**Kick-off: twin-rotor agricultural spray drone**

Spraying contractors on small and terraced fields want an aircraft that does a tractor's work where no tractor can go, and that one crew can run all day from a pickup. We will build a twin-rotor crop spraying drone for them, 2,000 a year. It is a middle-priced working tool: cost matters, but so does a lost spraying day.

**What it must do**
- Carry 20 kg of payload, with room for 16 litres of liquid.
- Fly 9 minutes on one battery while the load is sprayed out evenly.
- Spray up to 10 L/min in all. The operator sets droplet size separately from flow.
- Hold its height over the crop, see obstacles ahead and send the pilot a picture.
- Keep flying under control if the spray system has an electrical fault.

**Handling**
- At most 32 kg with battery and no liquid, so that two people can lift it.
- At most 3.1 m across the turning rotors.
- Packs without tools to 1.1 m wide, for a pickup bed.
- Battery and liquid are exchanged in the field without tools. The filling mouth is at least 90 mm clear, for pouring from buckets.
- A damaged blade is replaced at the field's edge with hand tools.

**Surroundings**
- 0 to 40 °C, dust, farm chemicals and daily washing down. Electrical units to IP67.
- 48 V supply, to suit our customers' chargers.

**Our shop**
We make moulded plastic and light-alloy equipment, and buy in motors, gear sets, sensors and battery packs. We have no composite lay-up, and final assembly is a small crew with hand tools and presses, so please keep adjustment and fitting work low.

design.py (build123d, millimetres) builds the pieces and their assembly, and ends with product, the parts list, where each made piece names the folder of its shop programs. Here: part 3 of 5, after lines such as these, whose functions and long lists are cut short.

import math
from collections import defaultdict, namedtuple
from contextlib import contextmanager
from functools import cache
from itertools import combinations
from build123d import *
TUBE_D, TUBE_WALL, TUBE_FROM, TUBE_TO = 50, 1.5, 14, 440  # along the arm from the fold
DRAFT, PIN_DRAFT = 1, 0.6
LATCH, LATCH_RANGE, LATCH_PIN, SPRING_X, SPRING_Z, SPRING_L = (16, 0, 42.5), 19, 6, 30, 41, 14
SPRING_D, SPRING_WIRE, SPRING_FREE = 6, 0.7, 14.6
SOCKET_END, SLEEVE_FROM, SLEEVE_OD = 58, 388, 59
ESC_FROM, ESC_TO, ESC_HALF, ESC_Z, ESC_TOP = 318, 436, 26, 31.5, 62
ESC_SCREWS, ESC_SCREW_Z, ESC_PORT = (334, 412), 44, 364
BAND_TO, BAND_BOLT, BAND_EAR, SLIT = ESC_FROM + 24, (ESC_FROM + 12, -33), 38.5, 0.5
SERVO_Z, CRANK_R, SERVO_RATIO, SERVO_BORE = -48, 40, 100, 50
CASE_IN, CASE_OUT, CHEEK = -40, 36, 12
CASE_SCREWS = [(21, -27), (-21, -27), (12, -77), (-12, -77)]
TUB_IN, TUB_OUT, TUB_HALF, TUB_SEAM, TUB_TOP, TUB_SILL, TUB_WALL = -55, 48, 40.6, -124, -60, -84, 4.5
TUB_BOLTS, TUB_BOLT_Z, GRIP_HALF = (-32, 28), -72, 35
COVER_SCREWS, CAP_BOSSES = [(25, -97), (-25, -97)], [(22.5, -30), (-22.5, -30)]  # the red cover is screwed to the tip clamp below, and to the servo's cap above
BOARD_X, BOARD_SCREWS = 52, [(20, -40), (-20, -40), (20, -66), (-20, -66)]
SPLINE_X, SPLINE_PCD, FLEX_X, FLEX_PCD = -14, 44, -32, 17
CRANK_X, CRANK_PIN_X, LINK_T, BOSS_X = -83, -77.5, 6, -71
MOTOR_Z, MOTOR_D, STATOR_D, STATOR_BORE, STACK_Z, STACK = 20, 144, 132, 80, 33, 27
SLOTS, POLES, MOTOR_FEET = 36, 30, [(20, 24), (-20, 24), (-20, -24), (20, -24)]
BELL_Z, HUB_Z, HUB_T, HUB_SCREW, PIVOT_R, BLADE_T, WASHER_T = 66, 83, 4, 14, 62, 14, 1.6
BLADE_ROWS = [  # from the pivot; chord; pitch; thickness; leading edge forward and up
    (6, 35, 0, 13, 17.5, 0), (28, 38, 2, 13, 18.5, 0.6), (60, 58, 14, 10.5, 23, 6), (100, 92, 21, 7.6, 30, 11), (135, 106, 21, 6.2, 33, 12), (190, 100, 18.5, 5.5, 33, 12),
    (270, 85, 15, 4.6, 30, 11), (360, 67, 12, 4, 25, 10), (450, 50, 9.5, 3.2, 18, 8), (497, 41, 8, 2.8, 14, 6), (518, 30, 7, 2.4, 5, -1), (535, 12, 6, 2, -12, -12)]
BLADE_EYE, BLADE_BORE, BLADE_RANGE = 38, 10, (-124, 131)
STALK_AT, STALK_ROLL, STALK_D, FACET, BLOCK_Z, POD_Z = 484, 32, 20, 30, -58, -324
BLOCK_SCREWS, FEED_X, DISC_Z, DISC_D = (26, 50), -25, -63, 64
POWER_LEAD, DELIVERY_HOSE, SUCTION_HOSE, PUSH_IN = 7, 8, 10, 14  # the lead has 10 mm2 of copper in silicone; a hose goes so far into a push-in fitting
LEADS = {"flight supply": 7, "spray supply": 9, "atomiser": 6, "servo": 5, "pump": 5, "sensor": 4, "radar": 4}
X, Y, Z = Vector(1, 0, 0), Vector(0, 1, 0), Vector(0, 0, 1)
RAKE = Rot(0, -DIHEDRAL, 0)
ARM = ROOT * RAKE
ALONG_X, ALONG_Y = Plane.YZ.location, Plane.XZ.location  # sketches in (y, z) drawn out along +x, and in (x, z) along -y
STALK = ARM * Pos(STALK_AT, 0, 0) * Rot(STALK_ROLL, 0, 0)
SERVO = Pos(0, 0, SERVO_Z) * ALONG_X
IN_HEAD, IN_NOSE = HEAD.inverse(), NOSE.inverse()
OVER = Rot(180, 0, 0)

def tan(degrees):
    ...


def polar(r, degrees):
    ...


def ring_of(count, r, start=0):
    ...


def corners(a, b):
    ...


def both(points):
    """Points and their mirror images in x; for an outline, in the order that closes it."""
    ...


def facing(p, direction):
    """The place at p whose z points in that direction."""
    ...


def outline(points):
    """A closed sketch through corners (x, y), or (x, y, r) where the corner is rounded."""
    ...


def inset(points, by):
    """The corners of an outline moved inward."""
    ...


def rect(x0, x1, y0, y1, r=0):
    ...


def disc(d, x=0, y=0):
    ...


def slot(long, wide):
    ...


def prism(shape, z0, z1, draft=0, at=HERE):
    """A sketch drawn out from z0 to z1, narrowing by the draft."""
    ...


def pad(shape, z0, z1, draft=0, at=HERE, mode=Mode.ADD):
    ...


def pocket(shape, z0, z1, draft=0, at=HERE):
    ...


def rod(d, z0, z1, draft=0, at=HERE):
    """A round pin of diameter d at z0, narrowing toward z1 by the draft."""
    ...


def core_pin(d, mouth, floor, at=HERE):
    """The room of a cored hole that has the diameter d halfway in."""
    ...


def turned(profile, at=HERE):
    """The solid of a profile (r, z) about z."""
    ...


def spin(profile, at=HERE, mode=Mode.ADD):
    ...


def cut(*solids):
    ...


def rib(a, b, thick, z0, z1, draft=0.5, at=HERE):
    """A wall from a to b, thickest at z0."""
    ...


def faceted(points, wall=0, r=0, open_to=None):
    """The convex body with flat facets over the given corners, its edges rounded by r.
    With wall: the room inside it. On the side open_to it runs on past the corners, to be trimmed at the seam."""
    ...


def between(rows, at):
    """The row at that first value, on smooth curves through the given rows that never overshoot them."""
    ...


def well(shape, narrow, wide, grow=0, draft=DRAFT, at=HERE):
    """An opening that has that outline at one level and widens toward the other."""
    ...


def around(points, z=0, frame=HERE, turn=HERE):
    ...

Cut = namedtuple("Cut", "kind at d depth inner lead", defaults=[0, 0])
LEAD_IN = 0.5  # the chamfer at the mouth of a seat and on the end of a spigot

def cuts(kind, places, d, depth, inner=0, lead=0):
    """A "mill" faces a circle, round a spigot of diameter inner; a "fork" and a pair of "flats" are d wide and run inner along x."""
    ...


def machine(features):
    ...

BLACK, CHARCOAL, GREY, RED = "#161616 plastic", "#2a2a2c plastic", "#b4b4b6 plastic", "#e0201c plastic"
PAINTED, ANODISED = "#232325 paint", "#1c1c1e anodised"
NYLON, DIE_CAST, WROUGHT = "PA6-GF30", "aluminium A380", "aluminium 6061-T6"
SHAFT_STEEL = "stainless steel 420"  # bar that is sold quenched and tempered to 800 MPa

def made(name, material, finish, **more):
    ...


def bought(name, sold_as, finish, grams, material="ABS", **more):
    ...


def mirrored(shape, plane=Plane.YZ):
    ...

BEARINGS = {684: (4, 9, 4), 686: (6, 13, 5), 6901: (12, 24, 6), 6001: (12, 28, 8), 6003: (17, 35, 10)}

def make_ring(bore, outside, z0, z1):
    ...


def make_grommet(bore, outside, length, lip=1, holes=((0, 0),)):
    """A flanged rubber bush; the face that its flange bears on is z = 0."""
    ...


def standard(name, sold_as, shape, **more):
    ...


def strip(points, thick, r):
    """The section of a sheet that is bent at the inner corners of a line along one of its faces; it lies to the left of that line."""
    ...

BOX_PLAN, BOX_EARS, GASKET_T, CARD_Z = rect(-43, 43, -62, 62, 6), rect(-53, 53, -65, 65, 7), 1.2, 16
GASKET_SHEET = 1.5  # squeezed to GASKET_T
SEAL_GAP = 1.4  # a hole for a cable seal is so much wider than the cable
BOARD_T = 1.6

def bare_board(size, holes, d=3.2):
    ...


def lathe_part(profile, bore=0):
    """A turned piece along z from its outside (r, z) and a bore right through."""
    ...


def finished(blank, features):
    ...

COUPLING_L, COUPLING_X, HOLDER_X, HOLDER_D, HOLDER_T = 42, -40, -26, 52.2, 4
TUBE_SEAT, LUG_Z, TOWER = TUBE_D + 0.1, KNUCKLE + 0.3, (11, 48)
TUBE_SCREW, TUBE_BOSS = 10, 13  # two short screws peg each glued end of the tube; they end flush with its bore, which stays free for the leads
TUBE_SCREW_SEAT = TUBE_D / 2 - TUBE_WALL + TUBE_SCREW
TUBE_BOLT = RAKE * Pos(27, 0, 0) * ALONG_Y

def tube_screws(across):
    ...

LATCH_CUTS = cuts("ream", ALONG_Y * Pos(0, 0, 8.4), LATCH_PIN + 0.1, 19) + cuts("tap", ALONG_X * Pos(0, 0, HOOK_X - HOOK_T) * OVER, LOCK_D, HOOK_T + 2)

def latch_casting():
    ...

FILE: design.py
@made("Latch lever", DIE_CAST, "#d81c1c paint")
def make_latch_lever():
    return finished(latch_casting(), LATCH_CUTS)


@made("Latch spring", "stainless spring steel 301", "stainless steel")
def make_latch_spring():
    return make_ring(SPRING_D - 2 * SPRING_WIRE, SPRING_D, 0, SPRING_L - 1.2)


TIP_BOLT = Pos(416, 0, 0) * ALONG_Y
TUBE_HOLES = [(5.2, RAKE.inverse() * TUBE_BOLT, False), (5.2, TIP_BOLT, False), (5.1, Pos(BAND_BOLT[0], 0, 0) * ALONG_Y, False), (22, Pos(ESC_PORT, 0, 0), True)]


@made("Arm tube", WROUGHT, "#1a1a1b paint")
def make_arm_tube():
    with BuildPart() as p:
        pad(disc(TUBE_D) - disc(TUBE_D - 2 * TUBE_WALL), TUBE_FROM, TUBE_TO, at=ALONG_X)
        for d, at, one_wall in TUBE_HOLES:
            pocket(disc(d), 0 if one_wall else -TUBE_D, TUBE_D, at=at)
    return p.part


# ---------------------------------------------------------------- speed controller (in the arm's frame)
# The module's 56 W of loss cross a gap pad (0.1 K/W) and leave by 0.026 m2 of fins and walls in the rotor's wash (0.8 K/W): 90 C on a day of 40 C
ESC_PLAN, ESC_MID, ESC_WALL = rect(ESC_FROM, ESC_TO, -ESC_HALF, ESC_HALF, 5), (ESC_FROM + ESC_TO) / 2, 2.4
FINS, FIN_PITCH, FIN_ROOT, FIN_H = 23, 5, 2, 8
ESC_ROOF, PHASE_ROOF, PHASE_BAY = ESC_TOP - FIN_H, ESC_TOP - 4, ESC_TO - 19.5  # between the last fins the roof is higher, over the motor's leads
HEAT_FACE, MODULE_H, GAP_PAD_T, GAP_PAD_SHEET, GAP_PAD_SEAT = rect(-36, 36, -17, 17, 2), 8.6, 1.2, 1.5, 0.6  # the pad lies in a seat under the roof, squeezed by a fifth
ESC_CARD_Z = ESC_ROOF - ESC_WALL - GAP_PAD_T - MODULE_H
ESC_FEET = [(ESC_MID + x, y) for x, y in corners(54, 21)]
ESC_CARD, ESC_CARD_SCREWS = (92, 40), corners(42, 15)
ESC_SIDES = [Pos(x, 0, ESC_SCREW_Z) * turn * Pos(0, 0, ESC_HALF - (ESC_SCREW_Z - ESC_Z) * tan(DRAFT)) for x in ESC_SCREWS for turn in (ALONG_Y, ALONG_Y * OVER)]
ESC_CUTS = [*cuts("tap", around(ESC_FEET, ESC_Z, turn=OVER), 3, 6), *cuts("tap", around(ESC_CARD_SCREWS, ESC_CARD_Z, Pos(ESC_MID, 0, 0), OVER), 3, 5.3)]
PHASE_Z, PHASE_NOTCH = (35.8, 43.3, 50.8), both([(5.6, ESC_Z), (5, PHASE_ROOF - 2.8, 3)])
ESC_SIDE_CUTS = cuts("tap", ESC_SIDES, 3, 6)


@cache
def esc_casting():
    def stepped(roof, step, bay):
        return prism([(ESC_FROM - 1, 0), (ESC_FROM - 1, roof), (step, roof), (step + 1, bay), (ESC_TO + 1, bay), (ESC_TO + 1, 0)], -30, 30, at=ALONG_Y)

    posts = [prism(rect(x - 9 + 5 * (x > ESC_MID), x + 4 + 5 * (x > ESC_MID), y - 9 + 5 * (y > 0), y + 4 + 5 * (y > 0), 3), PHASE_ROOF, ESC_Z, 1.5) for x, y in ESC_FEET]
    posts += [rod(7.3, PHASE_ROOF, ESC_CARD_Z, 1.5, at) for at in around(ESC_CARD_SCREWS, 0, Pos(ESC_MID, 0, 0))]
    posts += [prism(rect(x - 4.5, x + 4.5, s * 21, s * 28), PHASE_ROOF, ESC_SCREW_Z - 4, 1.5) for x in ESC_SCREWS for s in (1, -1)]
    ceiling = ESC_ROOF - ESC_WALL - GAP_PAD_SEAT
    with BuildPart() as p:
        add(prism(ESC_PLAN, ESC_Z, PHASE_ROOF, DRAFT) & stepped(ESC_ROOF, PHASE_BAY, PHASE_ROOF))
        for x in (ESC_MID + FIN_PITCH * (k - (FINS - 1) / 2) for k in range(FINS)):
            pad(rect(x - FIN_ROOT / 2, x + FIN_ROOT / 2, -ESC_HALF + 1.5, ESC_HALF - 1.5), ESC_ROOF, ESC_TOP, 2)
        cut((prism(inset(ESC_PLAN, ESC_WALL), ESC_Z, PHASE_ROOF, 1.5) & stepped(ceiling, PHASE_BAY + ESC_WALL, PHASE_ROOF - ESC_WALL)).cut(*posts))
        pocket(inset(HEAT_FACE, -0.4), ceiling, ceiling + GAP_PAD_SEAT, 5, Pos(ESC_MID, 0, 0))
        pocket(PHASE_NOTCH, ESC_TO - 5, ESC_TO + 1, at=ALONG_X)
    return p.part


@made("Speed controller case", DIE_CAST, PAINTED)
def make_speed_controller_case():
    return finished(esc_casting(), ESC_CUTS + ESC_SIDE_CUTS)


@bought("Phase grommet", "slide-in cable grommet for three 7 mm leads", "black rubber", 2, "rubber EPDM")
def make_phase_grommet():
    with BuildPart() as p:
        pad(PHASE_NOTCH, ESC_TO - 3, ESC_TO, at=ALONG_X)
        for x in (ESC_TO - 4.2, ESC_TO):
            pad(rect(-7, 7, ESC_Z, PHASE_ROOF - 2.5, 1), x, x + 1.2, at=ALONG_X)
        for z in PHASE_Z:
            pocket(disc(POWER_LEAD, 0, z), ESC_TO - 5, ESC_TO + 2, at=ALONG_X)
    return p.part


@bought("Arm grommet", "cable grommet bush 22 x 19", "black rubber", 2, "rubber EPDM")
def make_arm_grommet():
    with BuildPart() as p:
        spin([(9.5, 2), (11, 2), (11, 0), (13, 0), (13, -1.5), (10.9, -1.5), (10.9, -8.5), (9.5, -8.5)])
    return p.part


ESC_PLATE_HOLES = [(22, ESC_PORT, 0), *((3.4, x, y) for x, y in ESC_FEET)]


@made("Speed controller floor", "aluminium 5052-H32", ANODISED)
def make_speed_controller_floor():
    with BuildPart() as p:
        pad(ESC_PLAN, ESC_Z - 2, ESC_Z)
        for hole in ESC_PLATE_HOLES:
            pocket(disc(*hole), ESC_Z - 2, ESC_Z)
    return p.part


@bought("Speed controller", "sensorless motor speed controller module 60 V 200 A, 250 A for 10 s, CAN, potted", "#2c5a38 plastic", 150, "FR4")
def make_speed_controller():
    with BuildPart() as p:
        add(bare_board(ESC_CARD, ESC_CARD_SCREWS))
        pad(HEAT_FACE, 0, -MODULE_H)
        for x in (-36, 16):
            for y in (-6, 6):
                pad(disc(8, y, BOARD_T + 4), x, x + 18, at=ALONG_X)
                pad(rect(x, x + 18, y - 2, y + 2), BOARD_T, BOARD_T + 2)
    return p.part


@bought("Gap pad", "thermal gap pad 72 x 34 x 1.5, 5 W/mK, soft, tacky on both faces", "#8c96a4 rubber", 11, "silicone")
def make_gap_pad():
    with BuildPart() as p:
        pad(HEAT_FACE, 0, GAP_PAD_SHEET)
    return p.part


@made("Controller clamp rear", NYLON, BLACK)
def make_controller_clamp_rear():
    r, inner = TUBE_D / 2, ESC_HALF + 0.1
    plate = [(ESC_FROM, 0), (BAND_TO, 0), (BAND_TO + 4, 21, 3), (372, 21, 3), (378, 16, 3), (ESC_TO - 8, 16, 3), (ESC_TO - 8, 52, 5), (ESC_FROM, 52, 5)]
    with BuildPart() as p:
        pad(plate, -inner, -inner - 3, at=ALONG_Y)
        bead = [(BAND_TO - 0.6, 8), (BAND_TO + 2.6, 22.6), (372.6, 22.6), (378.6, 17.6), (ESC_TO - 12, 17.6)]
        pad(strip(bead, 2.4, 2), -inner - 3, -inner - 4.2, at=ALONG_Y)
        ends = (ESC_FROM - 2, BAND_TO + 2)
        band = prism(disc(2 * (inner + 3)), *ends, at=ALONG_X).fuse(prism(rect(0, 4, -39, -r), *ends, at=ALONG_X))
        add(band & prism(rect(ESC_FROM - 1, BAND_TO + 1, -BAND_EAR, 6), -SLIT, -inner - 4, DRAFT, ALONG_Y))
        for x in (ESC_FROM + 1.5, BAND_TO - 4.5):
            pad(rect(x, x + 3, 8, ESC_Z - 4), -inner - 1, -8, PIN_DRAFT, ALONG_Y)
        pocket(disc(TUBE_D), *ends, at=ALONG_X)
        pad(disc(5, BAND_BOLT[0]), -r - 1, -r + 3, 2, ALONG_Y)  # a peg in the tube
        for x in ESC_SCREWS:
            pad(disc(9, x, ESC_SCREW_Z), -inner, -ESC_HALF + (ESC_SCREW_Z - ESC_Z - 4.5) * tan(DRAFT), at=ALONG_Y)
            pocket(disc(3.4, x, ESC_SCREW_Z), -20, -30, at=ALONG_Y)
        pocket(disc(3.4, *BAND_BOLT), 0, -5, at=ALONG_Y)
    return p.part


@made("Controller clamp front", NYLON, BLACK)
def make_controller_clamp_front():
    return mirrored(make_controller_clamp_rear(), Plane.XZ)


# ---------------------------------------------------------------- tilt head (x outward along the tilt axis, z up from it)
TIP_AXIS, TIP_STALK, TIP_CROSS, GRIP_DRAFT = IN_HEAD * ARM * ALONG_X, IN_HEAD * STALK, IN_HEAD * ARM * TIP_BOLT, 0.7
TIP_BORE = [(0, SLEEVE_FROM - 1), (24.7, SLEEVE_FROM - 1), (24.7, SLEEVE_FROM), (23.8, TUBE_TO - 0.4), (20.6, TUBE_TO + 0.5), (20, TUBE_TO + 24), (0, TUBE_TO + 24)]
TIP_SEAT = cuts("bore", TIP_AXIS * Pos(0, 0, SLEEVE_FROM) * OVER, TUBE_SEAT, TUBE_TO - SLEEVE_FROM, lead=LEAD_IN)
TIP_FORK = cuts("fork", Pos((TUB_IN + TUB_OUT) / 2, 0, TUB_TOP), 2 * GRIP_HALF, TUB_TOP - TUB_SILL - 2, TUB_OUT - TUB_IN + 2)
TUB_SIDES = [Pos(x, 0, TUB_BOLT_Z) * turn for x in TUB_BOLTS for turn in (ALONG_Y, ALONG_Y * OVER)]
TUB_FACE = TUB_HALF - (TUB_BOLT_Z - TUB_SEAM) * tan(GRIP_DRAFT)
TUB_PANEL, TUB_PANEL_Z = (TUB_BOLTS[0] + 12, TUB_BOLTS[1] - 12, TUB_FACE - 1.2), -95  # each flank is sunk between the pads of its two bolts

TIP_CUTS = [*cuts("drill", [at * Pos(0, 0, TUB_FACE) for at in TUB_SIDES], 6.6, 6), *cuts("tap", around(COVER_SCREWS, TUB_OUT, ALONG_X), 3, 6),
            *cuts("tap", around([(x, 0) for x in BLOCK_SCREWS], -FACET, TIP_STALK, OVER), 4, 6), *cuts("drill", TIP_STALK * Pos(0, 0, -FACET) * OVER, 16, 6),
            *cuts("tap", tube_screws(TIP_CROSS), 5, TUBE_SCREW + 1)]


def keel(facet):
    """What lies above the two facets under the arm's tip."""
    low = facet / math.cos(math.radians(STALK_ROLL))
    return prism(both([(0, -low), (130, 130 * tan(STALK_ROLL) - low), (130, 160)]), 300, 660, at=TIP_AXIS)


@cache
def tip_casting():
    plan, half = rect(TUB_IN, TUB_OUT, -TUB_HALF, TUB_HALF, 2.5), lambda z: GRIP_HALF - 0.6 + (z - TUB_BOLT_Z) * tan(GRIP_DRAFT)
    with BuildPart() as p:
        add(prism(plan, TUB_SEAM, TUB_TOP, GRIP_DRAFT) & prism([(TUB_IN - 1, TUB_SEAM - 1), (TUB_OUT + 1, TUB_SEAM - 1), (TUB_OUT + 1, TUB_TOP, 8), (TUB_IN - 1, TUB_TOP, 16)], -45, 45, at=ALONG_Y) & keel(FACET))
        add(prism(plan, TUB_SEAM, -170, GRIP_DRAFT) & keel(FACET))
        add(turned([(0, SLEEVE_FROM), (28.2, SLEEVE_FROM), (28.9, SLEEVE_FROM + 1), (SLEEVE_OD / 2, ESC_TO), (29.8, 470), (0, 470)], TIP_AXIS).split(Plane.YZ.offset(TUB_IN + 3), Keep.BOTTOM))
        for at in tube_screws(TIP_CROSS):
            pad(disc(TUBE_BOSS), -TUBE_SCREW_SEAT, 0, 1.5, at)
        pad([(half(-50), -50), (half(TUB_SILL), TUB_SILL), (-half(TUB_SILL), TUB_SILL), (-half(-50), -50)], TUB_IN - 1, TUB_OUT + 1, at=ALONG_X, mode=Mode.SUBTRACT)
        cut(prism(rect(TUB_IN + TUB_WALL, TUB_OUT - TUB_WALL, -half(TUB_SILL), half(TUB_SILL), 3), TUB_SILL, -170, GRIP_DRAFT) & keel(FACET - TUB_WALL))
        x0, x1, y = TUB_PANEL
        for s in (1, -1):
            cut(well([(x0, s * y), (x1, s * y), (x1 + 4, s * (y + 4)), (x0 - 4, s * (y + 4))], TUB_PANEL_Z, TUB_TOP + 1, draft=GRIP_DRAFT))
        pocket(both([(7, TUB_SILL + 1), (6.3, -106, 4)]), TUB_OUT - 6, TUB_OUT + 1, at=ALONG_X)  # the servo's lead
        spin(TIP_BORE, TIP_AXIS, Mode.SUBTRACT)
    return p.part


@made("Tip clamp left", "aluminium A356", PAINTED)
def make_tip_clamp_left():
    return finished(tip_casting(), TIP_SEAT + TIP_FORK + TIP_CUTS)


@made("Tip clamp right", "aluminium A356", PAINTED)
def make_tip_clamp_right():
    return mirrored(make_tip_clamp_left())


@bought("Stalk grommet", "cable grommet bush 16 x 14.5", "black rubber", 1, "rubber EPDM")
def make_stalk_grommet():
    return make_grommet(14.5, 16.1, TUB_WALL)


SPIGOT_PLAY, STOCK, CHEEK_T = 0.04, 0.5, 4.5
CASE_SECTION = both([(24, -19, 2), (29, -24, 2), (29, -28), (28, -29), (28, -31), (29, -32), (29, -60, 1), (GRIP_HALF + STOCK, -61.5, 1), (GRIP_HALF + STOCK, -79.5, 1), (30, -83.5, 1)])
CASE_VOID, CASE_MIDDLE = SERVO_BORE - 1, (CASE_IN + CASE_OUT) / 2
STATOR_SEAT, STATOR_X = 52, (8, 20)  # the stator stops on the step between the two bores
CASE_ENDS = [*cuts("mill", [SERVO * Pos(0, 0, CASE_OUT + STOCK), SERVO * Pos(0, 0, CASE_IN - STOCK) * OVER], 102, STOCK), *cuts("bore", SERVO * Pos(0, 0, CASE_OUT), SERVO_BORE, CASE_OUT - CASE_IN + 2 * STOCK),
             *cuts("bore", SERVO * Pos(0, 0, CASE_OUT), STATOR_SEAT, CASE_OUT - STATOR_X[0], lead=LEAD_IN), *cuts("chamfer", SERVO * Pos(0, 0, CASE_IN) * OVER, SERVO_BORE, 2 * LEAD_IN, lead=LEAD_IN)]
CASE_CUTS = [*cuts("tap", around(CASE_SCREWS, CASE_OUT, ALONG_X), 4, 9), *cuts("tap", around(CASE_SCREWS, CASE_IN, ALONG_X, OVER), 4, 9)]
CASE_FLATS = cuts("flats", Pos(CASE_MIDDLE, 0, -83.5) * OVER, 2 * GRIP_HALF - 0.06, 24, CASE_OUT - CASE_IN + 2)
CASE_SIDE_CUTS = cuts("tap", [at * Pos(0, 0, GRIP_HALF) for at in TUB_SIDES], 6, 12)


@cache
def case_profile():
    with BuildPart() as p:
        pad(CASE_SECTION, CASE_IN - STOCK, CASE_OUT + STOCK, at=ALONG_X)
        pocket(disc(CASE_VOID), CASE_IN - STOCK, CASE_OUT + STOCK, at=SERVO)
    return p.part


@made("Servo case", "aluminium 6063-T6", ANODISED)
def make_servo_case():
    return finished(case_profile(), CASE_ENDS + CASE_CUTS + CASE_FLATS + CASE_SIDE_CUTS)


CHEEK_PLAN = both([(15, 17.3, 15), (29, -22, 10), (29, -83.5, 5)])
CHEEK_RECESS = both([(20.4, -7, 1.5), (26, -22.6, 7), (26, -80.5, 2)])
CAP_PLAN = rect(-31, 31, -83.5, -15, 5)  # the rim of the outer cheek, on which the servo's cap is sealed
SEAT_PRESS, SEAT_RELIEF = 0.01, 0.04  # a seat that a pressed bearing has to pass is so much wider, and its own bearing is glued; a floating ring has the same room
OUTPUT_SEAT, OUTPUT_BEARINGS, SEAL_D = BEARINGS[6001][1] - SEAT_PRESS, (BOSS_X + 3, CASE_IN - 8), 19


def cheek_plate(face, out, plan, recess, boss):
    """A cheek's plate with its rim and the boss of the tilt bearing; out is the way from the servo's case."""
    for shape in plan:
        pad(shape, face - out * STOCK, face + out * CHEEK, 1.5, ALONG_X)
    pocket(recess, face + out * CHEEK, face + out * CHEEK_T, 3, ALONG_X)
    pad(disc(boss), face, face + out * CHEEK, 1.5, ALONG_X)
    for c in CASE_SCREWS:
        pocket(disc(8.4, *c), face + out * CHEEK, face + out * CHEEK_T, 2, ALONG_X)
        pocket(disc(4.8, *c), face + out * CHEEK_T, face - out * STOCK, 2, ALONG_X)


INNER_CHEEK_CUTS = [*cuts("mill", SERVO * Pos(0, 0, SPLINE_X + STOCK), SERVO_BORE + 4, STOCK), *cuts("mill", SERVO * Pos(0, 0, SPLINE_X), 136, SPLINE_X - CASE_IN, SERVO_BORE - SPIGOT_PLAY, LEAD_IN),
                    *cuts("bore", SERVO * Pos(0, 0, CASE_IN + STOCK), OUTPUT_SEAT, CASE_IN + STOCK - OUTPUT_BEARINGS[0]),
                    *cuts("bore", SERVO * Pos(0, 0, CASE_IN + STOCK), OUTPUT_SEAT + SEAT_RELIEF, CASE_IN + STOCK - OUTPUT_BEARINGS[0] - 8, lead=LEAD_IN),
                    *cuts("bore", SERVO * Pos(0, 0, OUTPUT_BEARINGS[0]), SEAL_D, OUTPUT_BEARINGS[0] - BOSS_X + STOCK), *cuts("bore", ALONG_X * Pos(0, 0, CASE_IN), OUTPUT_SEAT, 8, lead=LEAD_IN),
                    *cuts("tap", around(ring_of(6, SPLINE_PCD / 2), SPLINE_X, SERVO), 3, 7)]


@cache
def inner_cheek_casting():
    with BuildPart() as p:
        cheek_plate(CASE_IN, -1, [CHEEK_PLAN], CHEEK_RECESS, 34)
        pad(disc(36), CASE_IN, BOSS_X, DRAFT, SERVO)
        pad(disc(SERVO_BORE + 1.6), CASE_IN + STOCK, SPLINE_X + STOCK, DRAFT, SERVO)
        pocket(disc(38.6), SPLINE_X + STOCK, CASE_IN + STOCK, 1.2, SERVO)
        for at, floor in ((SERVO, OUTPUT_BEARINGS[0]), (ALONG_X, CASE_IN - 8)):
            pocket(disc(OUTPUT_SEAT - 0.8), CASE_IN + STOCK, floor + STOCK, 1.2, at)
        pocket(disc(23), CASE_IN - 8 + STOCK, CASE_IN - CHEEK, 2, ALONG_X)
        pocket(disc(SEAL_D - 0.8), BOSS_X, OUTPUT_BEARINGS[0] + STOCK, 3, SERVO)
        rim, deep = SEAL_D / 2 + LEAD_IN, LEAD_IN + 2 * STOCK
        spin([(0, BOSS_X), (rim, BOSS_X), (rim - deep, BOSS_X + deep), (0, BOSS_X + deep)], SERVO, Mode.SUBTRACT)  # the seal's lead-in is cast
    return p.part


@made("Inner cheek", DIE_CAST, PAINTED)
def make_inner_cheek():
    return finished(inner_cheek_casting(), INNER_CHEEK_CUTS)


@bought("Shaft seal", "radial shaft seal G 12 x 19 x 3, FKM", "black rubber", 1, "rubber FKM")
def make_shaft_seal():
    with BuildPart() as p:
        spin([(SEAL_D / 2 + 0.1, 0), (SEAL_D / 2 + 0.1, 2.8), (8.6, 2.8), (8.6, 0.9), (7.4, 0.9), (6.4, 2.6), (5.85, 2.2), (6.6, 0)])
    return p.part


TILT_SEAT, ROTOR_SEAT = (BEARINGS[number][1] - SEAT_PRESS + SEAT_RELIEF for number in (6901, 686))
FLOAT, ENCODER_D, ENCODER_X, LEAD_PORT = 1, 20, CASE_OUT + 8.8, (0, -32)  # both bearings of the outer cheek float against a wave washer
OUTER_CHEEK_CUTS = [*cuts("mill", SERVO * Pos(0, 0, CASE_OUT - 3) * OVER, 136, 3, STATOR_SEAT - SPIGOT_PLAY, LEAD_IN),
                    *cuts("bore", SERVO * Pos(0, 0, CASE_OUT - STOCK) * OVER, ROTOR_SEAT, 5 + FLOAT + STOCK, lead=LEAD_IN), *cuts("bore", ALONG_X * Pos(0, 0, CASE_OUT) * OVER, TILT_SEAT, 6 + FLOAT, lead=LEAD_IN)]
OUTER_CHEEK_BACK = cuts("tap", around(BOARD_SCREWS, BOARD_X, ALONG_X), 3, 7.5) + cuts("bore", ALONG_X * Pos(0, 0, CASE_OUT + CHEEK), ENCODER_D + 0.05, CASE_OUT + CHEEK - ENCODER_X, lead=LEAD_IN)


@cache
def outer_cheek_casting():
    with BuildPart() as p:
        cheek_plate(CASE_OUT, 1, [both([(13, 17, 15), (29, -22), (29, -24)]), inset(CAP_PLAN, -0.3)], inset(CAP_PLAN, 3), 31)
        for s in (1, -1):
            pocket([(s * 10.5, -12.6, 0.8), (s * 22.8, -12.6, 0.8), (s * 16, 3, 0.8)], CASE_OUT + CHEEK, CASE_OUT + CHEEK_T, 2, ALONG_X)
        pad(disc(20), CASE_OUT, CASE_OUT + 8, 1.5, SERVO)
        pad(disc(STATOR_SEAT + 1), CASE_OUT - STOCK, CASE_OUT - 3, 2, SERVO)
        pocket(disc(46), CASE_OUT - 3, CASE_OUT - STOCK, 3, SERVO)
        for c in BOARD_SCREWS:
            pad(disc(7.6, *c), CASE_OUT + 2, BOARD_X, 1.5, ALONG_X)
        for at, d, depth, lip in ((SERVO, ROTOR_SEAT, 5 + FLOAT, 9.5), (ALONG_X, TILT_SEAT, 6 + FLOAT, 16)):
            pocket(disc(d - 0.8), CASE_OUT - STOCK, CASE_OUT + depth - STOCK, 2, at)
            pocket(disc(lip), CASE_OUT + depth - STOCK, CASE_OUT + CHEEK, 2, at)
        pocket(disc(ENCODER_D - 0.8), CASE_OUT + CHEEK, ENCODER_X + STOCK, 2, ALONG_X)
        pocket(disc(7, *LEAD_PORT), CASE_OUT - STOCK, CASE_OUT + CHEEK_T, 2, ALONG_X)
    return p.part


@made("Outer cheek", DIE_CAST, PAINTED)
def make_outer_cheek():
    return finished(outer_cheek_casting(), OUTER_CHEEK_CUTS + OUTER_CHEEK_BACK)


WAVE_WASHERS = {6901: (19, 0.2, 2), 686: (10, 0.12, 1.5)}  # behind each floating bearing: bore, thickness and free height


def wave_washer(number):
    """Three waves, drawn 0.2 into each of the faces that they press on."""
    (bore, thick, free), outside = WAVE_WASHERS[number], BEARINGS[number][1] - 0.4

    def shape():
        high = FLOAT + 0.4
        rim = lambda d: Edge.make_spline([Vector(*polar(d / 2, a), (high - thick) * (1 + math.cos(math.radians(3 * a))) / 2 - 0.2) for a in range(0, 360, 15)], periodic=True)
        with BuildPart() as p:
            extrude(Face.make_surface_from_curves(rim(bore), rim(outside)), thick, dir=Z)
        return p.part
    return standard(f"Wave washer {outside:g}", f"bearing preload wave washer {bore:g} x {outside:g} x {thick:g}, free height {free:g}", shape, material="stainless spring steel 301", finish="stainless steel", flexible=True)


LEAD_HOLES = ring_of(3, 1.4, -30)


@bought("Lead grommet", "cable grommet 7 for three 1.6 mm leads", "black rubber", 1, "rubber EPDM")
def make_lead_grommet():
    return make_grommet(1.6, 7.2, CHEEK_T + STOCK, holes=LEAD_HOLES)


# the servo's inside is built along z, which lies along the head's x
REDUCER = "strain wave reducer, component set size 14, 100:1"
SERVO_MOTOR = "frameless brushless motor 52 x 12, 48 V 0.3 N m 90 W"
JOURNAL_R, FLEX_PILOT = 6.005, (11, 2.2)  # the flexspline is centred by its bore
OUTPUT_OUT = [(5.5, CRANK_X - 1), (JOURNAL_R, CRANK_X - 0.5), (JOURNAL_R, CASE_IN), (6.9, CASE_IN), (6.9, CASE_IN + 1), (12.5, CASE_IN + 1), (12.5, FLEX_X),
              (FLEX_PILOT[0] / 2 - 0.005, FLEX_X), (FLEX_PILOT[0] / 2 - 0.005, FLEX_X + FLEX_PILOT[1] - 0.3), (FLEX_PILOT[0] / 2 - 0.3, FLEX_X + FLEX_PILOT[1])]
CRANK_PIN = Pos(0, 0, CRANK_PIN_X) * Rot(-90, 0, 0)
OUTPUT_POCKET = (BEARINGS[684][1] - SEAT_PRESS + SEAT_RELIEF, 4 + FLEX_PILOT[1], 0.3)  # the pilot bearing slides in on the rotor's shaft, and retaining compound holds it
OUTPUT_CUTS = cuts("tap", around(ring_of(6, FLEX_PCD / 2, 30), FLEX_X), 4, 8.5) + cuts("ream", CRANK_PIN * Pos(0, 0, 6), 4, 14)


@made("Output shaft", SHAFT_STEEL, "stainless steel")
def make_output_shaft():
    (d, depth, lead), end = OUTPUT_POCKET, Pos(0, 0, OUTPUT_OUT[-1][1])
    with BuildPart() as p:
        add(lathe_part(OUTPUT_OUT))
        machine(cuts("bore", end, d, depth, lead=lead) + cuts("drill", end, 7, depth + 1) + OUTPUT_CUTS)
    return p.part


OUTPUT_SPACER = ([(OUTPUT_SEAT / 2 - 0.05, z) for z in (OUTPUT_BEARINGS[0] + 8, OUTPUT_BEARINGS[1])], 24)


@made("Output spacer", WROUGHT, "aluminium")
def make_output_spacer():
    return lathe_part(*OUTPUT_SPACER)


@bought("Flexspline", REDUCER, "steel", 22, "alloy steel 42CrMo4")
def make_flexspline():
    with BuildPart() as p:
        spin([(FLEX_PILOT[0] / 2, FLEX_X), (11.5, FLEX_X), (11.5, FLEX_X + 1.6), (18, FLEX_X + 1.6), (18, SPLINE_X), (18.4, SPLINE_X), (18.4, SPLINE_X + 6), (17.4, SPLINE_X + 6), (17.4, FLEX_X + 2.4), (FLEX_PILOT[0] / 2, FLEX_X + 2.4)])
        for c in ring_of(6, FLEX_PCD / 2, 30):
            pocket(disc(4.5, *c), FLEX_X, FLEX_X + 3)
    return p.part


@bought("Circular spline", REDUCER, "steel", 38, "ductile iron")
def make_circular_spline():
    with BuildPart() as p:
        add(make_ring(37, SERVO_BORE - 0.03, SPLINE_X, SPLINE_X + 6))
        for c in ring_of(6, SPLINE_PCD / 2):
            pocket(disc(3.4, *c), SPLINE_X, SPLINE_X + 6)
    return p.part


@bought("Wave generator", REDUCER, "steel", 35, "bearing steel 100Cr6")
def make_wave_generator():
    with BuildPart() as p:
        spin([(3, SPLINE_X - 4), (7, SPLINE_X - 4), (7, SPLINE_X + 1), (12.5, SPLINE_X + 1), (12.5, SPLINE_X), (17.3, SPLINE_X), (17.3, SPLINE_X + 6), (3, SPLINE_X + 6)])
    return p.part


ROTOR_SHAFT_OUT = [(1.7, FLEX_X - 4), (2.003, FLEX_X - 3.7), (2.003, FLEX_X), (2.6, FLEX_X), (2.6, SPLINE_X - 5), (2.985, SPLINE_X - 4.5), (2.985, SPLINE_X + 6), (5, SPLINE_X + 6), (5, 7), (7, 7), (7, 9),
                   (5.98, 9), (5.98, 19.5), (4, 21), (4, CASE_OUT), (3.003, CASE_OUT), (3.003, 45.2), (2.7, 45.5)]


@made("Servo rotor shaft", "stainless steel 303", "stainless steel")
def make_servo_rotor_shaft():
    return lathe_part(ROTOR_SHAFT_OUT)


@bought("Servo stator", SERVO_MOTOR, "copper", 85, "electrical steel M270-35A")
def make_servo_stator():
    z0, z1 = STATOR_X
    with BuildPart() as p:
        add(make_ring(31, STATOR_SEAT - SPIGOT_PLAY, z0, z1))
        for k in range(12):
            pad(rect(16.5, 23.5, -3.6, 3.6, 1), z0 - 3, z1 + 3, at=Rot(0, 0, 30 * k))
    return p.part


@bought("Servo rotor", SERVO_MOTOR, "steel", 45, "steel C45")
def make_servo_rotor():
    with BuildPart() as p:
        add(make_ring(12, 25.5, 9, 19))
        for k in range(10):
            pad(rect(12, 14.6, -3.4, 3.4), 8, 20, at=Rot(0, 0, 36 * k))
    return p.part


TILT_END = CASE_OUT + 4
TILT_SHAFT_OUT = [(5.5, CRANK_X - 1), (JOURNAL_R, CRANK_X - 0.5), (JOURNAL_R, CASE_IN), (6.99, CASE_IN), (6.99, CASE_OUT), (JOURNAL_R, CASE_OUT), (JOURNAL_R, TILT_END + 0.5), (5.5, TILT_END + 1)]
CRADLE_PINS = (-9, 9)
TILT_SHAFT_CUTS = cuts("ream", CRANK_PIN * Pos(0, 0, 6), 4, 14) + cuts("ream", [Pos(0, 0, x) * Rot(0, -90, 0) * Pos(0, 0, 7) for x in CRADLE_PINS], 4, 16)


@made("Tilt shaft", SHAFT_STEEL, "stainless steel")
def make_tilt_shaft():
    return finished(lathe_part(TILT_SHAFT_OUT), TILT_SHAFT_CUTS)


@bought("Tilt encoder", "absolute magnetic encoder 14 bit, sealed, 20 mm", "#808084 plastic", 6)
def make_tilt_encoder():
    return make_ring(0, ENCODER_D, ENCODER_X, CASE_OUT + CHEEK)


CRADLE_SECTION = both([(8, 11, 2), (14, 15, 1), (14, MOTOR_Z, 0.5), (31, MOTOR_Z, 1), (31, 15, 1), (18.5, 15, 1), (12, 6, 2), (12, -7, 2), (6, -12, 2)])
CRADLE_HALF, CRADLE_BEVEL = 22, 20
CRADLE_CUTS = [*cuts("drill", around(MOTOR_FEET, MOTOR_Z), 5.5, 6), *cuts("ream", around([(x, 0) for x in CRADLE_PINS], 12, ALONG_Y), 4, 26), *cuts("ream", ALONG_X * Pos(0, 0, 26), 14, 54)]
CRADLE_VOID = 12


@made("Motor cradle", "aluminium 6063-T6", ANODISED)
def make_motor_cradle():
    with BuildPart() as p:
        pad(CRADLE_SECTION, -40, 40, at=ALONG_X)
        pad(both([(CRADLE_HALF + z * tan(CRADLE_BEVEL), z) for z in (25, -15)]), -40, 40, at=ALONG_Y, mode=Mode.INTERSECT)
        machine(CRADLE_CUTS)
    return p.part


# the servo's crank and the lever on the tilt shaft are alike: z along the shaft, x along the arm of it
LINK_PIN, LINK_PIN_L, LINK_PIN_SUNK, CRANK_EYE = 8, 16, 8.8, 20  # the shoulder of each pin stands in a bored seat, which takes its bending
CRANK_EYE_AT = Pos(CRANK_R, 0, CRANK_X) * OVER
CRANK_CUTS = [*cuts("ream", Pos(0, 0, CRANK_X) * OVER, 12.02, BOSS_X - CRANK_X + 1), *cuts("bore", CRANK_EYE_AT, LINK_PIN, LINK_PIN_SUNK, lead=0.3), *cuts("tap", CRANK_EYE_AT, 6, CRANK_EYE + 2),
              *cuts("ream", CRANK_PIN * Pos(0, 0, 11), 4, 24)]


@cache
def crank_casting():
    end = BOSS_X - 1
    with BuildPart() as p:
        pad(disc(22.2), CRANK_X, end, DRAFT)
        pad([(0, -10.5), (CRANK_R, -7), (CRANK_R, 7), (0, 10.5)], CRANK_X, CRANK_X + 8, 2)
        pad(disc(15.6, CRANK_R), CRANK_X, CRANK_X + CRANK_EYE, 1.5)
        pocket([(13, -5.6, 1.5), (30, -4.2, 1.5), (30, 4.2, 1.5), (13, 5.6, 1.5)], CRANK_X, CRANK_X + 4, 4)
        pocket(disc(4.6, CRANK_R), CRANK_X, CRANK_X + CRANK_EYE, DRAFT)
        pocket(disc(11.4), CRANK_X, end, 1.5)
        spin([(0, end - 1.4), (5.3, end - 1.4), (6.7, end), (0, end)], mode=Mode.SUBTRACT)
    return p.part


@made("Crank", DIE_CAST, PAINTED)
def make_crank():
    return finished(crank_casting(), CRANK_CUTS)


LINK_CUTS = cuts("ream", around([(0, 0), (0, SERVO_Z)], LINK_T), LINK_PIN + 2, LINK_T + 2, lead=LEAD_IN)


def link_outline():
    return disc(17) + disc(17, 0, SERVO_Z) + outline(rect(-4, 4, SERVO_Z, 0))


@made("Tilt link", WROUGHT, ANODISED)
def make_tilt_link():
    with BuildPart() as p:
        pad(link_outline().face(), 0, LINK_T)
        machine(LINK_CUTS)
    return p.part


@bought("Link bush", "flanged plain bearing bush 8 x 10 x 7, polymer", "#d8c890 plastic", 1, "acetal (POM)")
def make_link_bush():
    return lathe_part([(LINK_PIN / 2 + 1.03, 0), (LINK_PIN / 2 + 1.03, LINK_T), (7.5, LINK_T), (7.5, LINK_T + 0.95)], LINK_PIN + 0.02)


SERVO_CARD, SERVO_CARD_Z, SERVO_PHASE_PITCH = (54, 60), -49.25, 11


@made("Servo board", "FR4", "green")
def make_servo_board():
    return bare_board(SERVO_CARD, [(y, z - SERVO_CARD_Z) for y, z in BOARD_SCREWS])


# the cap that seals the servo's board in, under the red cover: z outward, y up
CAP_FOOT, CAP_TOP, CAP_WALL, CAP_BOSS_X, CAP_LEAD_X = TUB_OUT + GASKET_T, 62, 1.7, 67, 56
CAP_LEADS = {"harness": (0, -1, LEADS["servo"]), "lamp": (-12, -1, 3), "encoder": (0, 1, 2)}  # place along the lower (-1) or upper wall, and diameter
CAP_PORTS = [Cut("drill", facing((x, CAP_PLAN[1 + side][1], CAP_LEAD_X), (0, side, 0)), d + SEAL_GAP, 4) for x, side, d in CAP_LEADS.values()]
CAP_VENT, HEAD_COUPLING = (19, -53), Pos(CAP_LEAD_X, 0, -100) * Rot(0, 0, 13) * ALONG_X * Pos(0, 0, -COUPLING_L - 26)  # the servo's lead is unplugged inside the tip clamp


@cache
def cap_moulding():
    flank, top = [(31, CAP_FOOT - 1), (31, CAP_FOOT + 0.6), (26.5, CAP_TOP)], CAP_TOP - CAP_WALL
    body = prism(CAP_PLAN, CAP_FOOT, CAP_TOP, DRAFT) & prism(both(flank), 0, 90, at=ALONG_Y)
    room = prism(inset(CAP_PLAN, CAP_WALL), CAP_FOOT, top, DRAFT) & prism(inset(both(flank), CAP_WALL)[::-1], 0, 90, at=ALONG_Y).fuse(prism(rect(-29.3, 29.3, -90, 0), CAP_FOOT - 1, CAP_FOOT + 0.7))
    with BuildPart() as p:
        add(body)
        cut(room)
        for c in BOARD_SCREWS:
            pad(disc(6.6, *c), top, BOARD_X + BOARD_T, DRAFT)
            cut(core_pin(3.4, CAP_TOP, BOARD_X + BOARD_T, Pos(*c)))
        for c in CAP_BOSSES:
            pad(disc(6, *c), CAP_TOP, CAP_BOSS_X, DRAFT)
            pad(disc(5, *c), top, top - 2, 5)
            cut(core_pin(2.3, CAP_BOSS_X, top - 0.6, Pos(*c)))
        pocket(disc(3, *CAP_VENT), CAP_TOP, top)
    return p.part


@made("Servo cap", NYLON, BLACK)
def make_servo_cap():
    return finished(cap_moulding(), CAP_PORTS)


SERVO_GASKET, SERVO_GASKET_RIM = [(x, y - SERVO_CARD_Z, r) for x, y, r in CAP_PLAN], 3.2


@made("Servo gasket", "rubber EPDM", "black rubber")
def make_servo_gasket():
    with BuildPart() as p:
        pad(SERVO_GASKET, 0, GASKET_SHEET)
        pocket(inset(SERVO_GASKET, SERVO_GASKET_RIM), 0, GASKET_SHEET)
    return p.part


# the red cover and its lamp: z outward, y up
COVER_RIM = both([(24, 3), (33.5, -6), (35.5, -20), (35.5, -92), (33, -114), (24, -123)])
COVER_CROWN = both([(17, 0, 71), (18, -32, 79), (18, -88, 77), (16, -118, 68), (28, -14, 67), (28.5, -32, 69), (28.5, -92, 67)])
COVER_WALL, LENS, LAMP_X, LAMP_SCREWS, LAMP_CARD = 2, rect(-14, 14, -86, -34, 6), 71, [(0, -26), (0, -94)], (22, 78)
LAMP_Y, LAMP_PADS, LENS_H, LENS_R = -60, (6.5, -30), 4.2, 160
LENS_SLOPE = Pos(0, -32, 79) * Rot(math.degrees(math.atan2(2, 56)), 0, 0) * Pos(0, 32, 0)
COVER_CHIN = Pos(0, -88, 77) * Rot(math.degrees(math.atan2(9, 30)), 0, 0)  # the facet under the lens, which has a shallow panel


@cache
def cover_body(wall=0):
    return faceted([(x, y, TUB_OUT) for x, y in COVER_RIM] + COVER_CROWN, wall, open_to=(0, 0, -1)).split(Plane.XY.offset(TUB_OUT - wall))


@made("Tip cover", "PC-ABS", "#c81c1c plastic")
def make_tip_cover():
    wells = [*((at, TUB_OUT, 3, 71.5) for at in around(COVER_SCREWS)), *((at, CAP_BOSS_X, 2, 74.5) for at in around(CAP_BOSSES))]  # foot, floor, and the top of the collar round each
    posts = [rod(10.6, 80, foot, 0.6, at) for at, foot, *_ in wells] + [rod(5.6, 80, LAMP_X - 4, DRAFT, at) for at in around(LAMP_SCREWS)]
    with BuildPart() as p:
        add(cover_body())
        cut(cover_body(COVER_WALL).cut(*posts))
        for at, foot, floor, top in wells:
            pad(disc(9.9), foot + 1, top, 0.6, at)
            cut(rod(6.8, 80, foot + floor, 0.6, at), rod(3.4, foot, foot + floor, at=at))
        for at in around(LAMP_SCREWS):
            cut(rod(1.8, LAMP_X - 4, LAMP_X + 2, at=at))
        pocket(LENS, -3, 1, at=LENS_SLOPE)
        pocket(rect(-11, 11, -24, -8, 2), 1, -0.6, 25, COVER_CHIN)
        pocket([(-46, TUB_OUT - 1), (-52, 55, 2), (-80, 55, 2), (-86, TUB_OUT - 1)], -40, 40, at=ALONG_X)
    return p.part


def lens_crown(wall=0):
    return prism(disc(2 * (LENS_R - wall), LAMP_Y, LENS_H - LENS_R), -20, 20, at=ALONG_X)


@made("Lamp lens", "PC", "#ececec plastic")
def make_lamp_lens():
    with BuildPart() as p:
        pad(inset(LENS, -2.2), 0, LENS_H + 1, 3)
        add(lens_crown(), mode=Mode.INTERSECT)
        fillet(p.faces().sort_by(Axis.Z)[-1].edges(), 1.2)
        pad(inset(LENS, 0.1), 0, -1.8, 2)
        cut(prism(inset(LENS, 1.2), -1.8, LENS_H, 2) & lens_crown(2))
    return p.part


@made("Lamp board", "FR4", "white")
def make_lamp_board():
    return bare_board(LAMP_CARD, [(x, y - LAMP_Y) for x, y in LAMP_SCREWS], 2.4)


# ---------------------------------------------------------------- lift motor (z up from the tilt axis)
LIFT_MOTOR = "frameless outrunner brushless motor 132 x 27, 36 slots 30 poles, 48 V 85 rpm/V 4 kW, stator potted to IP67, 16 N m as potted"
MAIN_SEAT, UPPER_BEARING_Z, BASE_TOP, RING_BORE = BEARINGS[6003][1] - SEAT_PRESS, 49, 62, MOTOR_D - 5
RIM_NOTCHES = 36  # in the rims of base and bell
PHASE_PORT, PHASE_PORT_D, PHASE_HOLES = (56, 150), 19.4, ring_of(3, 4.4, 60)  # where the motor's leads leave its base: radius and angle
BASE_CUTS = [*cuts("mill", Pos(0, 0, MOTOR_Z - STOCK) * OVER, 90, STOCK), *cuts("bore", Pos(0, 0, MOTOR_Z) * OVER, MAIN_SEAT, UPPER_BEARING_Z + 10 - MOTOR_Z),
             *cuts("bore", Pos(0, 0, MOTOR_Z) * OVER, MAIN_SEAT + SEAT_RELIEF, UPPER_BEARING_Z - MOTOR_Z, lead=LEAD_IN),
             *cuts("tap", around(MOTOR_FEET, MOTOR_Z, turn=OVER), 5, 10), *cuts("mill", Pos(0, 0, STACK_Z + STACK), STATOR_BORE + 10, STACK, STATOR_BORE - 0.04, LEAD_IN)]


@cache
def base_casting():
    z, r, seat = MOTOR_Z, MOTOR_D / 2 - 0.5, STATOR_BORE / 2
    with BuildPart() as p:
        spin([(17.1, z - STOCK), (42, z - STOCK), (43, z + 0.5), (r - 3, z + 0.5), (r, z + 3.5), (r - 0.1, z + 6.3), (r - 2.6, z + 6.3), (r - 4, z + 3.2), (seat + 3, z + 3.2), (seat + 2.6, STACK_Z + STOCK),
              (seat + 0.85, STACK_Z + STOCK), (seat + 0.35, STACK_Z + STACK), (seat - 2.2, STACK_Z + STACK), (seat - 3, z + 3.2), (21.5, z + 3.2), (20.6, BASE_TOP), (14.6, BASE_TOP), (14.7, BASE_TOP - 3.5), (16.4, BASE_TOP - 3.5)])
        for x, y in MOTOR_FEET:
            pad(disc(11, x, y), z + 2, z + 15, 1.5)
            add(rib((0.62 * x, 0.62 * y), (1.22 * x, 1.22 * y), 3.4, z + 2, STACK_Z + 16, DRAFT))
            add(rib((x, y), (1.22 * x, 1.22 * y), 8, z + 2, z + 14, 1.5))
            pocket(disc(4, x, y), z - STOCK, z + 11, 1.5)
        for angle in range(0, 360, 30):
            vent = disc(PHASE_PORT_D, PHASE_PORT[0]) if PHASE_PORT[1] in (angle, 180 - angle) else [(48, -7, 3), (64, -10, 3), (64, 10, 3), (48, 7, 3)]
            pocket(vent, z, z + 4, 2, Rot(0, 0, angle))
        cut(*(prism(rect(r - 5, r + 1, -2.6, 2.6), z + 7, z + 4.5, 5, Rot(0, 0, 360 / RIM_NOTCHES * k)) for k in range(RIM_NOTCHES)))
    return p.part


@made("Motor base", DIE_CAST, PAINTED)
def make_motor_base():
    return finished(base_casting(), BASE_CUTS)


MOTOR_SPACER = ([(MAIN_SEAT / 2 - 0.05, MOTOR_Z + 10), (MAIN_SEAT / 2 - 0.05, UPPER_BEARING_Z)], 30)


@made("Motor spacer", WROUGHT, "aluminium")
def make_motor_spacer():
    return lathe_part(*MOTOR_SPACER)


SHAFT_SPACER = ([(10.5, MOTOR_Z + 10), (10.5, UPPER_BEARING_Z)], 17.2)  # between the inner rings, so that the shaft's screw doesn't load the balls


@made("Shaft spacer", WROUGHT, "aluminium")
def make_shaft_spacer():
    return lathe_part(*SHAFT_SPACER)


@bought("Motor grommet", "cable grommet 19.4 for three 7 mm leads", "black rubber", 1, "rubber EPDM")
def make_motor_grommet():
    return make_grommet(POWER_LEAD, PHASE_PORT_D + 0.2, 4, holes=PHASE_HOLES)


@bought("Lift stator", LIFT_MOTOR, "copper", 1150, "electrical steel M270-35A")
def make_lift_stator():
    with BuildPart() as p:
        add(make_ring(STATOR_BORE, STATOR_BORE + 12, STACK_Z, STACK_Z + STACK))
        add(make_ring(STATOR_D - 4, STATOR_D, STACK_Z, STACK_Z + STACK))
        add([prism([(45.5, -3.3), (64.2, -4.8), (64.2, 4.8), (45.5, 3.3)], STACK_Z - 4, STACK_Z + STACK + 4, at=Rot(0, 0, 360 / SLOTS * k)) for k in range(SLOTS)])
    return p.part


@bought("Lift rotor", LIFT_MOTOR, "#2e2e30 paint", 520, "mild steel S235")
def make_lift_rotor():
    with BuildPart() as p:
        add(make_ring(RING_BORE, MOTOR_D, MOTOR_Z + 7, BELL_Z))
        add([prism(rect(STATOR_D / 2 + 0.6, RING_BORE / 2 + 0.5, -5.8, 5.8), STACK_Z, STACK_Z + STACK, at=Rot(0, 0, 360 / POLES * k)) for k in range(POLES)])
    return p.part


BELL_TOP, SHAFT_D, HUB_SCREWS = 73, BEARINGS[6003][0], corners(HUB_SCREW, HUB_SCREW)
BELL_CUTS = [*cuts("mill", Pos(0, 0, BELL_Z - 4) * OVER, MOTOR_D + 4, 4, RING_BORE - 0.04, LEAD_IN), *cuts("mill", Pos(0, 0, UPPER_BEARING_Z + 10 - STOCK) * OVER, 26, STOCK),
             *cuts("bore", Pos(0, 0, UPPER_BEARING_Z + 10) * OVER, SHAFT_D, BELL_TOP - UPPER_BEARING_Z - 10 + 0.5), *cuts("tap", around(HUB_SCREWS, HUB_Z), 5, 12),
             *cuts("chamfer", Pos(0, 0, BELL_TOP), SHAFT_D, 2 * LEAD_IN, lead=LEAD_IN)]


@cache
def bell_casting():
    r, nose = MOTOR_D / 2, UPPER_BEARING_Z + 10 - STOCK
    with BuildPart() as p:
        spin([(7.8, nose), (11, nose), (11.2, BASE_TOP + 1), (13.5, BASE_TOP + 1), (14, 68.5), (r - 6.5, 68.5), (r - 5.5, BELL_Z - 4), (r - 2.1, BELL_Z - 4), (r - 2, BELL_Z - STOCK), (r, BELL_Z - STOCK), (r - 0.1, 68.5),
              (r - 4, 71.5), (24, 71.5), (23, BELL_TOP), (8.2, BELL_TOP)])
        for c in HUB_SCREWS:
            pad(disc(11, *c), 70, HUB_Z, 2)
            pad(disc(11, *c), 70, BASE_TOP + 2.5, 2)
            pocket(disc(4, *c), HUB_Z, BASE_TOP + 2.5, 1.5)
        for k in range(18):
            pad(rect(38, r - 5, -1.3, 1.3), 71, BELL_TOP, 3, Rot(0, 0, 20 * k))
            pocket([(46, -3.6, 2), (62, -6, 2), (62, 6, 2), (46, 3.6, 2)], 72, 68, 2, Rot(0, 0, 20 * k + 10))
        cut(*(prism(rect(r - 4.6, r + 1, -2.6, 2.6), 72, 68, 5, Rot(0, 0, 360 / RIM_NOTCHES * (k + 0.5))) for k in range(RIM_NOTCHES)))
    return p.part


@made("Motor bell", DIE_CAST, PAINTED)
def make_motor_bell():
    return finished(bell_casting(), BELL_CUTS)


MOTOR_SHAFT_OUT = [(8, MOTOR_Z + 0.2), (SHAFT_D / 2 + 0.005, MOTOR_Z + 0.7), (SHAFT_D / 2 + 0.005, UPPER_BEARING_Z + 10), (SHAFT_D / 2 + 0.02, UPPER_BEARING_Z + 10.5), (SHAFT_D / 2 + 0.02, BELL_TOP), (12, BELL_TOP), (12, BELL_TOP + 3),
                   (4.95, BELL_TOP + 3), (4.95, HUB_Z + 3.5), (4.5, HUB_Z + 4)]
MOTOR_SHAFT_TAP = cuts("tap", Pos(0, 0, MOTOR_Z + 0.2) * OVER, 6, 13)


@made("Motor shaft", "stainless steel 303", "stainless steel")
def make_motor_shaft():
    return finished(lathe_part(MOTOR_SHAFT_OUT), MOTOR_SHAFT_TAP)


@bought("Shaft washer", "plain washer 6.4 x 22 x 2, stainless", "stainless steel", 5, "stainless steel 304")
def make_shaft_washer():
    return make_ring(6.4, 22, MOTOR_Z - 2, MOTOR_Z)


# ---------------------------------------------------------------- propeller
HUB_GAP = BLADE_T + 2 * WASHER_T
HUB_OUTLINE = [(x, y, r) for x, y, r in both([(22, -22, 8), (PIVOT_R + 16, -15, 15), (PIVOT_R + 16, 15, 15), (22, 22, 8)])]
HUB_HOLES = [(10, 0, 0), *((5.3, x, y) for x, y in HUB_SCREWS), *((8.2, s * PIVOT_R, 0) for s in (1, -1)), *((12, s * 36, 0) for s in (1, -1))]


@made("Hub plate", "aluminium 7075-T6", ANODISED)
def make_hub_plate():
    with BuildPart() as p:
        pad(HUB_OUTLINE, 0, HUB_T)
        for hole in HUB_HOLES:
            pocket(disc(*hole), 0, HUB_T)
    return p.part


DISC_SPRING, DISC_SPRING_T, DISC_SPRING_FREE, DISC_SPRING_SET = (8.2, 16), 0.6, 1.05, 0.8  # as set it presses with 330 N, and each blade folds at about 1.3 N m

@bought("Disc spring", "disc spring DIN 2093 B 16, 16 x 8.2 x 0.6, free height 1.05", "blackened steel", 0.7, "stainless spring steel 301", flexible=True)
def make_disc_spring():
    """Drawn free, into both faces that it presses on."""
    (inner, outer), low = (d / 2 for d in DISC_SPRING), (DISC_SPRING_SET - DISC_SPRING_FREE) / 2
    with BuildPart() as p:
        spin([(outer, low), (outer, low + DISC_SPRING_T), (inner, low + DISC_SPRING_FREE), (inner, low + DISC_SPRING_FREE - DISC_SPRING_T)])
    return p.part


HUB_SPACER = ([(5, 0), (5, HUB_GAP)], 5.3)


@made("Hub spacer", WROUGHT, ANODISED)
def make_hub_spacer():
    return lathe_part(*HUB_SPACER)


BLADE_STATIONS = [6, 17, 28, 44, 60, 80, 100, 120, 140, 165, 195, 230, 270, 315, 360, 405, 445, 475, 497, 509, 519, 528, 535]
CHORDWISE = [0, 0.02, 0.08, 0.2, 0.38, 0.58, 0.8, 1]
# The root is too thick to freeze sound in one shot: a core of the same nylon is moulded first, and the blade over it
CORE_ROWS = [(6, 0.12, 0.8), (28, 0.11, 0.8), (60, 0.08, 0.76), (100, 0.12, 0.62), (120, 0.2, 0.5)]  # from the pivot; the shares of the chord between which it lies
CORE_T, CORE_EDGE, CORE_SKIN, CORE_EYE, CORE_HOLE, GATE_FLAT = 5.6, 1.4, 2.4, 30, 15, 0.5
CORE_PINS, CORE_PIN = corners(8, 8), (3, 2)  # stepped pins hold it in the blade's mould; the washers cover their holes


def aerofoil(x, shares=CHORDWISE):
    """Points along the chord at that station, from the leading edge back: (y, z of the camber line, half the thickness)."""
    _, chord, pitch, thick, y, z = between(BLADE_ROWS, x)
    camber = 0.045 * chord * min(max((x - 28) / 60, 0), 1)
    half = lambda t: 0.5 + (thick - 1) * 1.3 * math.sqrt(t) * (1 - t)
    return [(y - polar(chord * t, pitch)[0], z - polar(chord * t, pitch)[1] + 4 * camber * t * (1 - t), half(t)) for t in shares]


def core_section(x):
    _, front, back = between(CORE_ROWS, x)
    grows = (CORE_T - CORE_EDGE) / (BLADE_ROWS[0][3] - CORE_EDGE - 2 * CORE_SKIN)
    return [(y, z, CORE_EDGE / 2 + grows * max(h - CORE_SKIN - CORE_EDGE / 2, 0)) for y, z, h in aerofoil(x, [front + (back - front) * t ** 0.5 for t in CHORDWISE])]


def along_chord(points):
    return Edge.make_spline([Vector(*c) for c in points], parameters=[t ** 0.5 for t in CHORDWISE])


@cache
def blade_skin(section=aerofoil, end=BLADE_STATIONS[-1]):
    sections = []
    for x in BLADE_STATIONS[:BLADE_STATIONS.index(end) + 1]:
        top, under = ([(x, y, z + s * h) for y, z, h in section(x)] for s in (1, -1))
        sections.append(Face(Wire([along_chord(top), Edge.make_line(top[-1], under[-1]), along_chord(under), Edge.make_line(under[0], top[0])])))
    with BuildPart() as p:
        loft(sections)
    return p.part


BLADE_CUTS = cuts("ream", Pos(0, 0, BLADE_T / 2), BLADE_BORE, BLADE_T + 2, lead=LEAD_IN)


def blade_eye(d, hole, t):
    """A boss with its hole, and a small flat for the gate."""
    for s in (1, -1):
        pad(disc(d), 0, s * t / 2, PIN_DRAFT)
        pocket(disc(hole), s * t / 2, 0, PIN_DRAFT)
        pocket(rect(-d, GATE_FLAT - d / 2 + t / 2 * tan(PIN_DRAFT), -8, 8), s * t / 2, 0, PIN_DRAFT)


@cache
def blade_moulding():
    """Neck and eye are solid: with 2.6 kN of pull and the lift's bending they bear 30 MPa in hover."""
    with BuildPart() as p:
        add(blade_skin())
        blade_eye(BLADE_EYE, BLADE_BORE - 0.5, BLADE_T)
    return p.part


@cache
def core_moulding():
    with BuildPart() as p:
        add(blade_skin(core_section, CORE_ROWS[-1][0]))
        blade_eye(CORE_EYE, CORE_HOLE, CORE_T)
    return p.part


@made("Root core anticlockwise", NYLON, "#2c2c2e plastic")
def make_root_core_anticlockwise():
    with BuildPart() as p:
        add(core_moulding())
        for c in CORE_PINS:
            pocket(disc(CORE_PIN[1], *c), -CORE_T, CORE_T)
    return p.part


@made("Root core clockwise", NYLON, "#2c2c2e plastic")
def make_root_core_clockwise():
    return mirrored(make_root_core_anticlockwise(), Plane.XZ)


@made("Blade anticlockwise", NYLON, "#2c2c2e plastic")
def make_blade_anticlockwise():
    with BuildPart() as p:
        add(blade_moulding())
        cut(core_moulding())
        for c in CORE_PINS:
            pocket(disc(CORE_PIN[0], *c), -BLADE_T, BLADE_T)
        machine(BLADE_CUTS)
    return p.part


@bought("Blade bush", "plain bearing bush 8 x 10 x 12, bronze with PTFE", "bronze", 3, "phosphor bronze")
def make_blade_bush():
    return make_ring(8.02, BLADE_BORE + 0.08, -6, 6)


@made("Blade clockwise", NYLON, "#2c2c2e plastic")
def make_blade_clockwise():
    return mirrored(make_blade_anticlockwise(), Plane.XZ)


# ---------------------------------------------------------------- atomiser (z up the stalk)
BLOCK_PLAN = rect(-19, 64, -22, 22, 7)


@made("Stalk block", NYLON, CHARCOAL)
def make_stalk_block():
    posts = [rod(STALK_D + 6.6, BLOCK_Z, -FACET, 0.6), *(rod(14, BLOCK_Z, -FACET, DRAFT, Pos(x, 0)) for x in BLOCK_SCREWS), *(rib((0, s * 11), (0, s * 22), 2.4, BLOCK_Z, -FACET - 2) for s in (1, -1))]
    with BuildPart() as p:
        pad(BLOCK_PLAN, -FACET, BLOCK_Z, 3)
        chamfer(p.faces().sort_by(Axis.Z)[0].edges(), 2)
        cut(prism(inset(BLOCK_PLAN, 2.8), -FACET, BLOCK_Z + 3, 3).cut(*posts))
        cut(core_pin(STALK_D + 0.32, BLOCK_Z, -FACET - 3))
        pocket(disc(16), -FACET - 3, -FACET)
        for x in BLOCK_SCREWS:
            pocket(disc(8.8, x), BLOCK_Z, -FACET - 3, DRAFT)
            pocket(disc(4.5, x), -FACET - 3, -FACET)
    return p.part


STALK_WALL, HOSE_EXIT, HOSE_SLOT = 1.5, POD_Z + 72, (30, 9)


@made("Stalk", WROUGHT, "#1a1a1b paint")
def make_stalk():
    with BuildPart() as p:
        add(make_ring(STALK_D - 2 * STALK_WALL, STALK_D, POD_Z, -FACET - 3))
        pocket(slot(*HOSE_SLOT), 0, -STALK_D, at=Pos(0, 0, HOSE_EXIT) * ALONG_X)
    return p.part


POD_SCREWS, SPINNER = [(0, 16.2), (0, -16.2)], "brushless atomiser motor 36 mm 48 V 300 W 16000 rpm, sealed, cooled by the liquid, with driver, feed groove and O-ring groove"
POD_R, POD_RIM, FEED_D, VALVE_Z = 34, -57.5, 10.4, 24
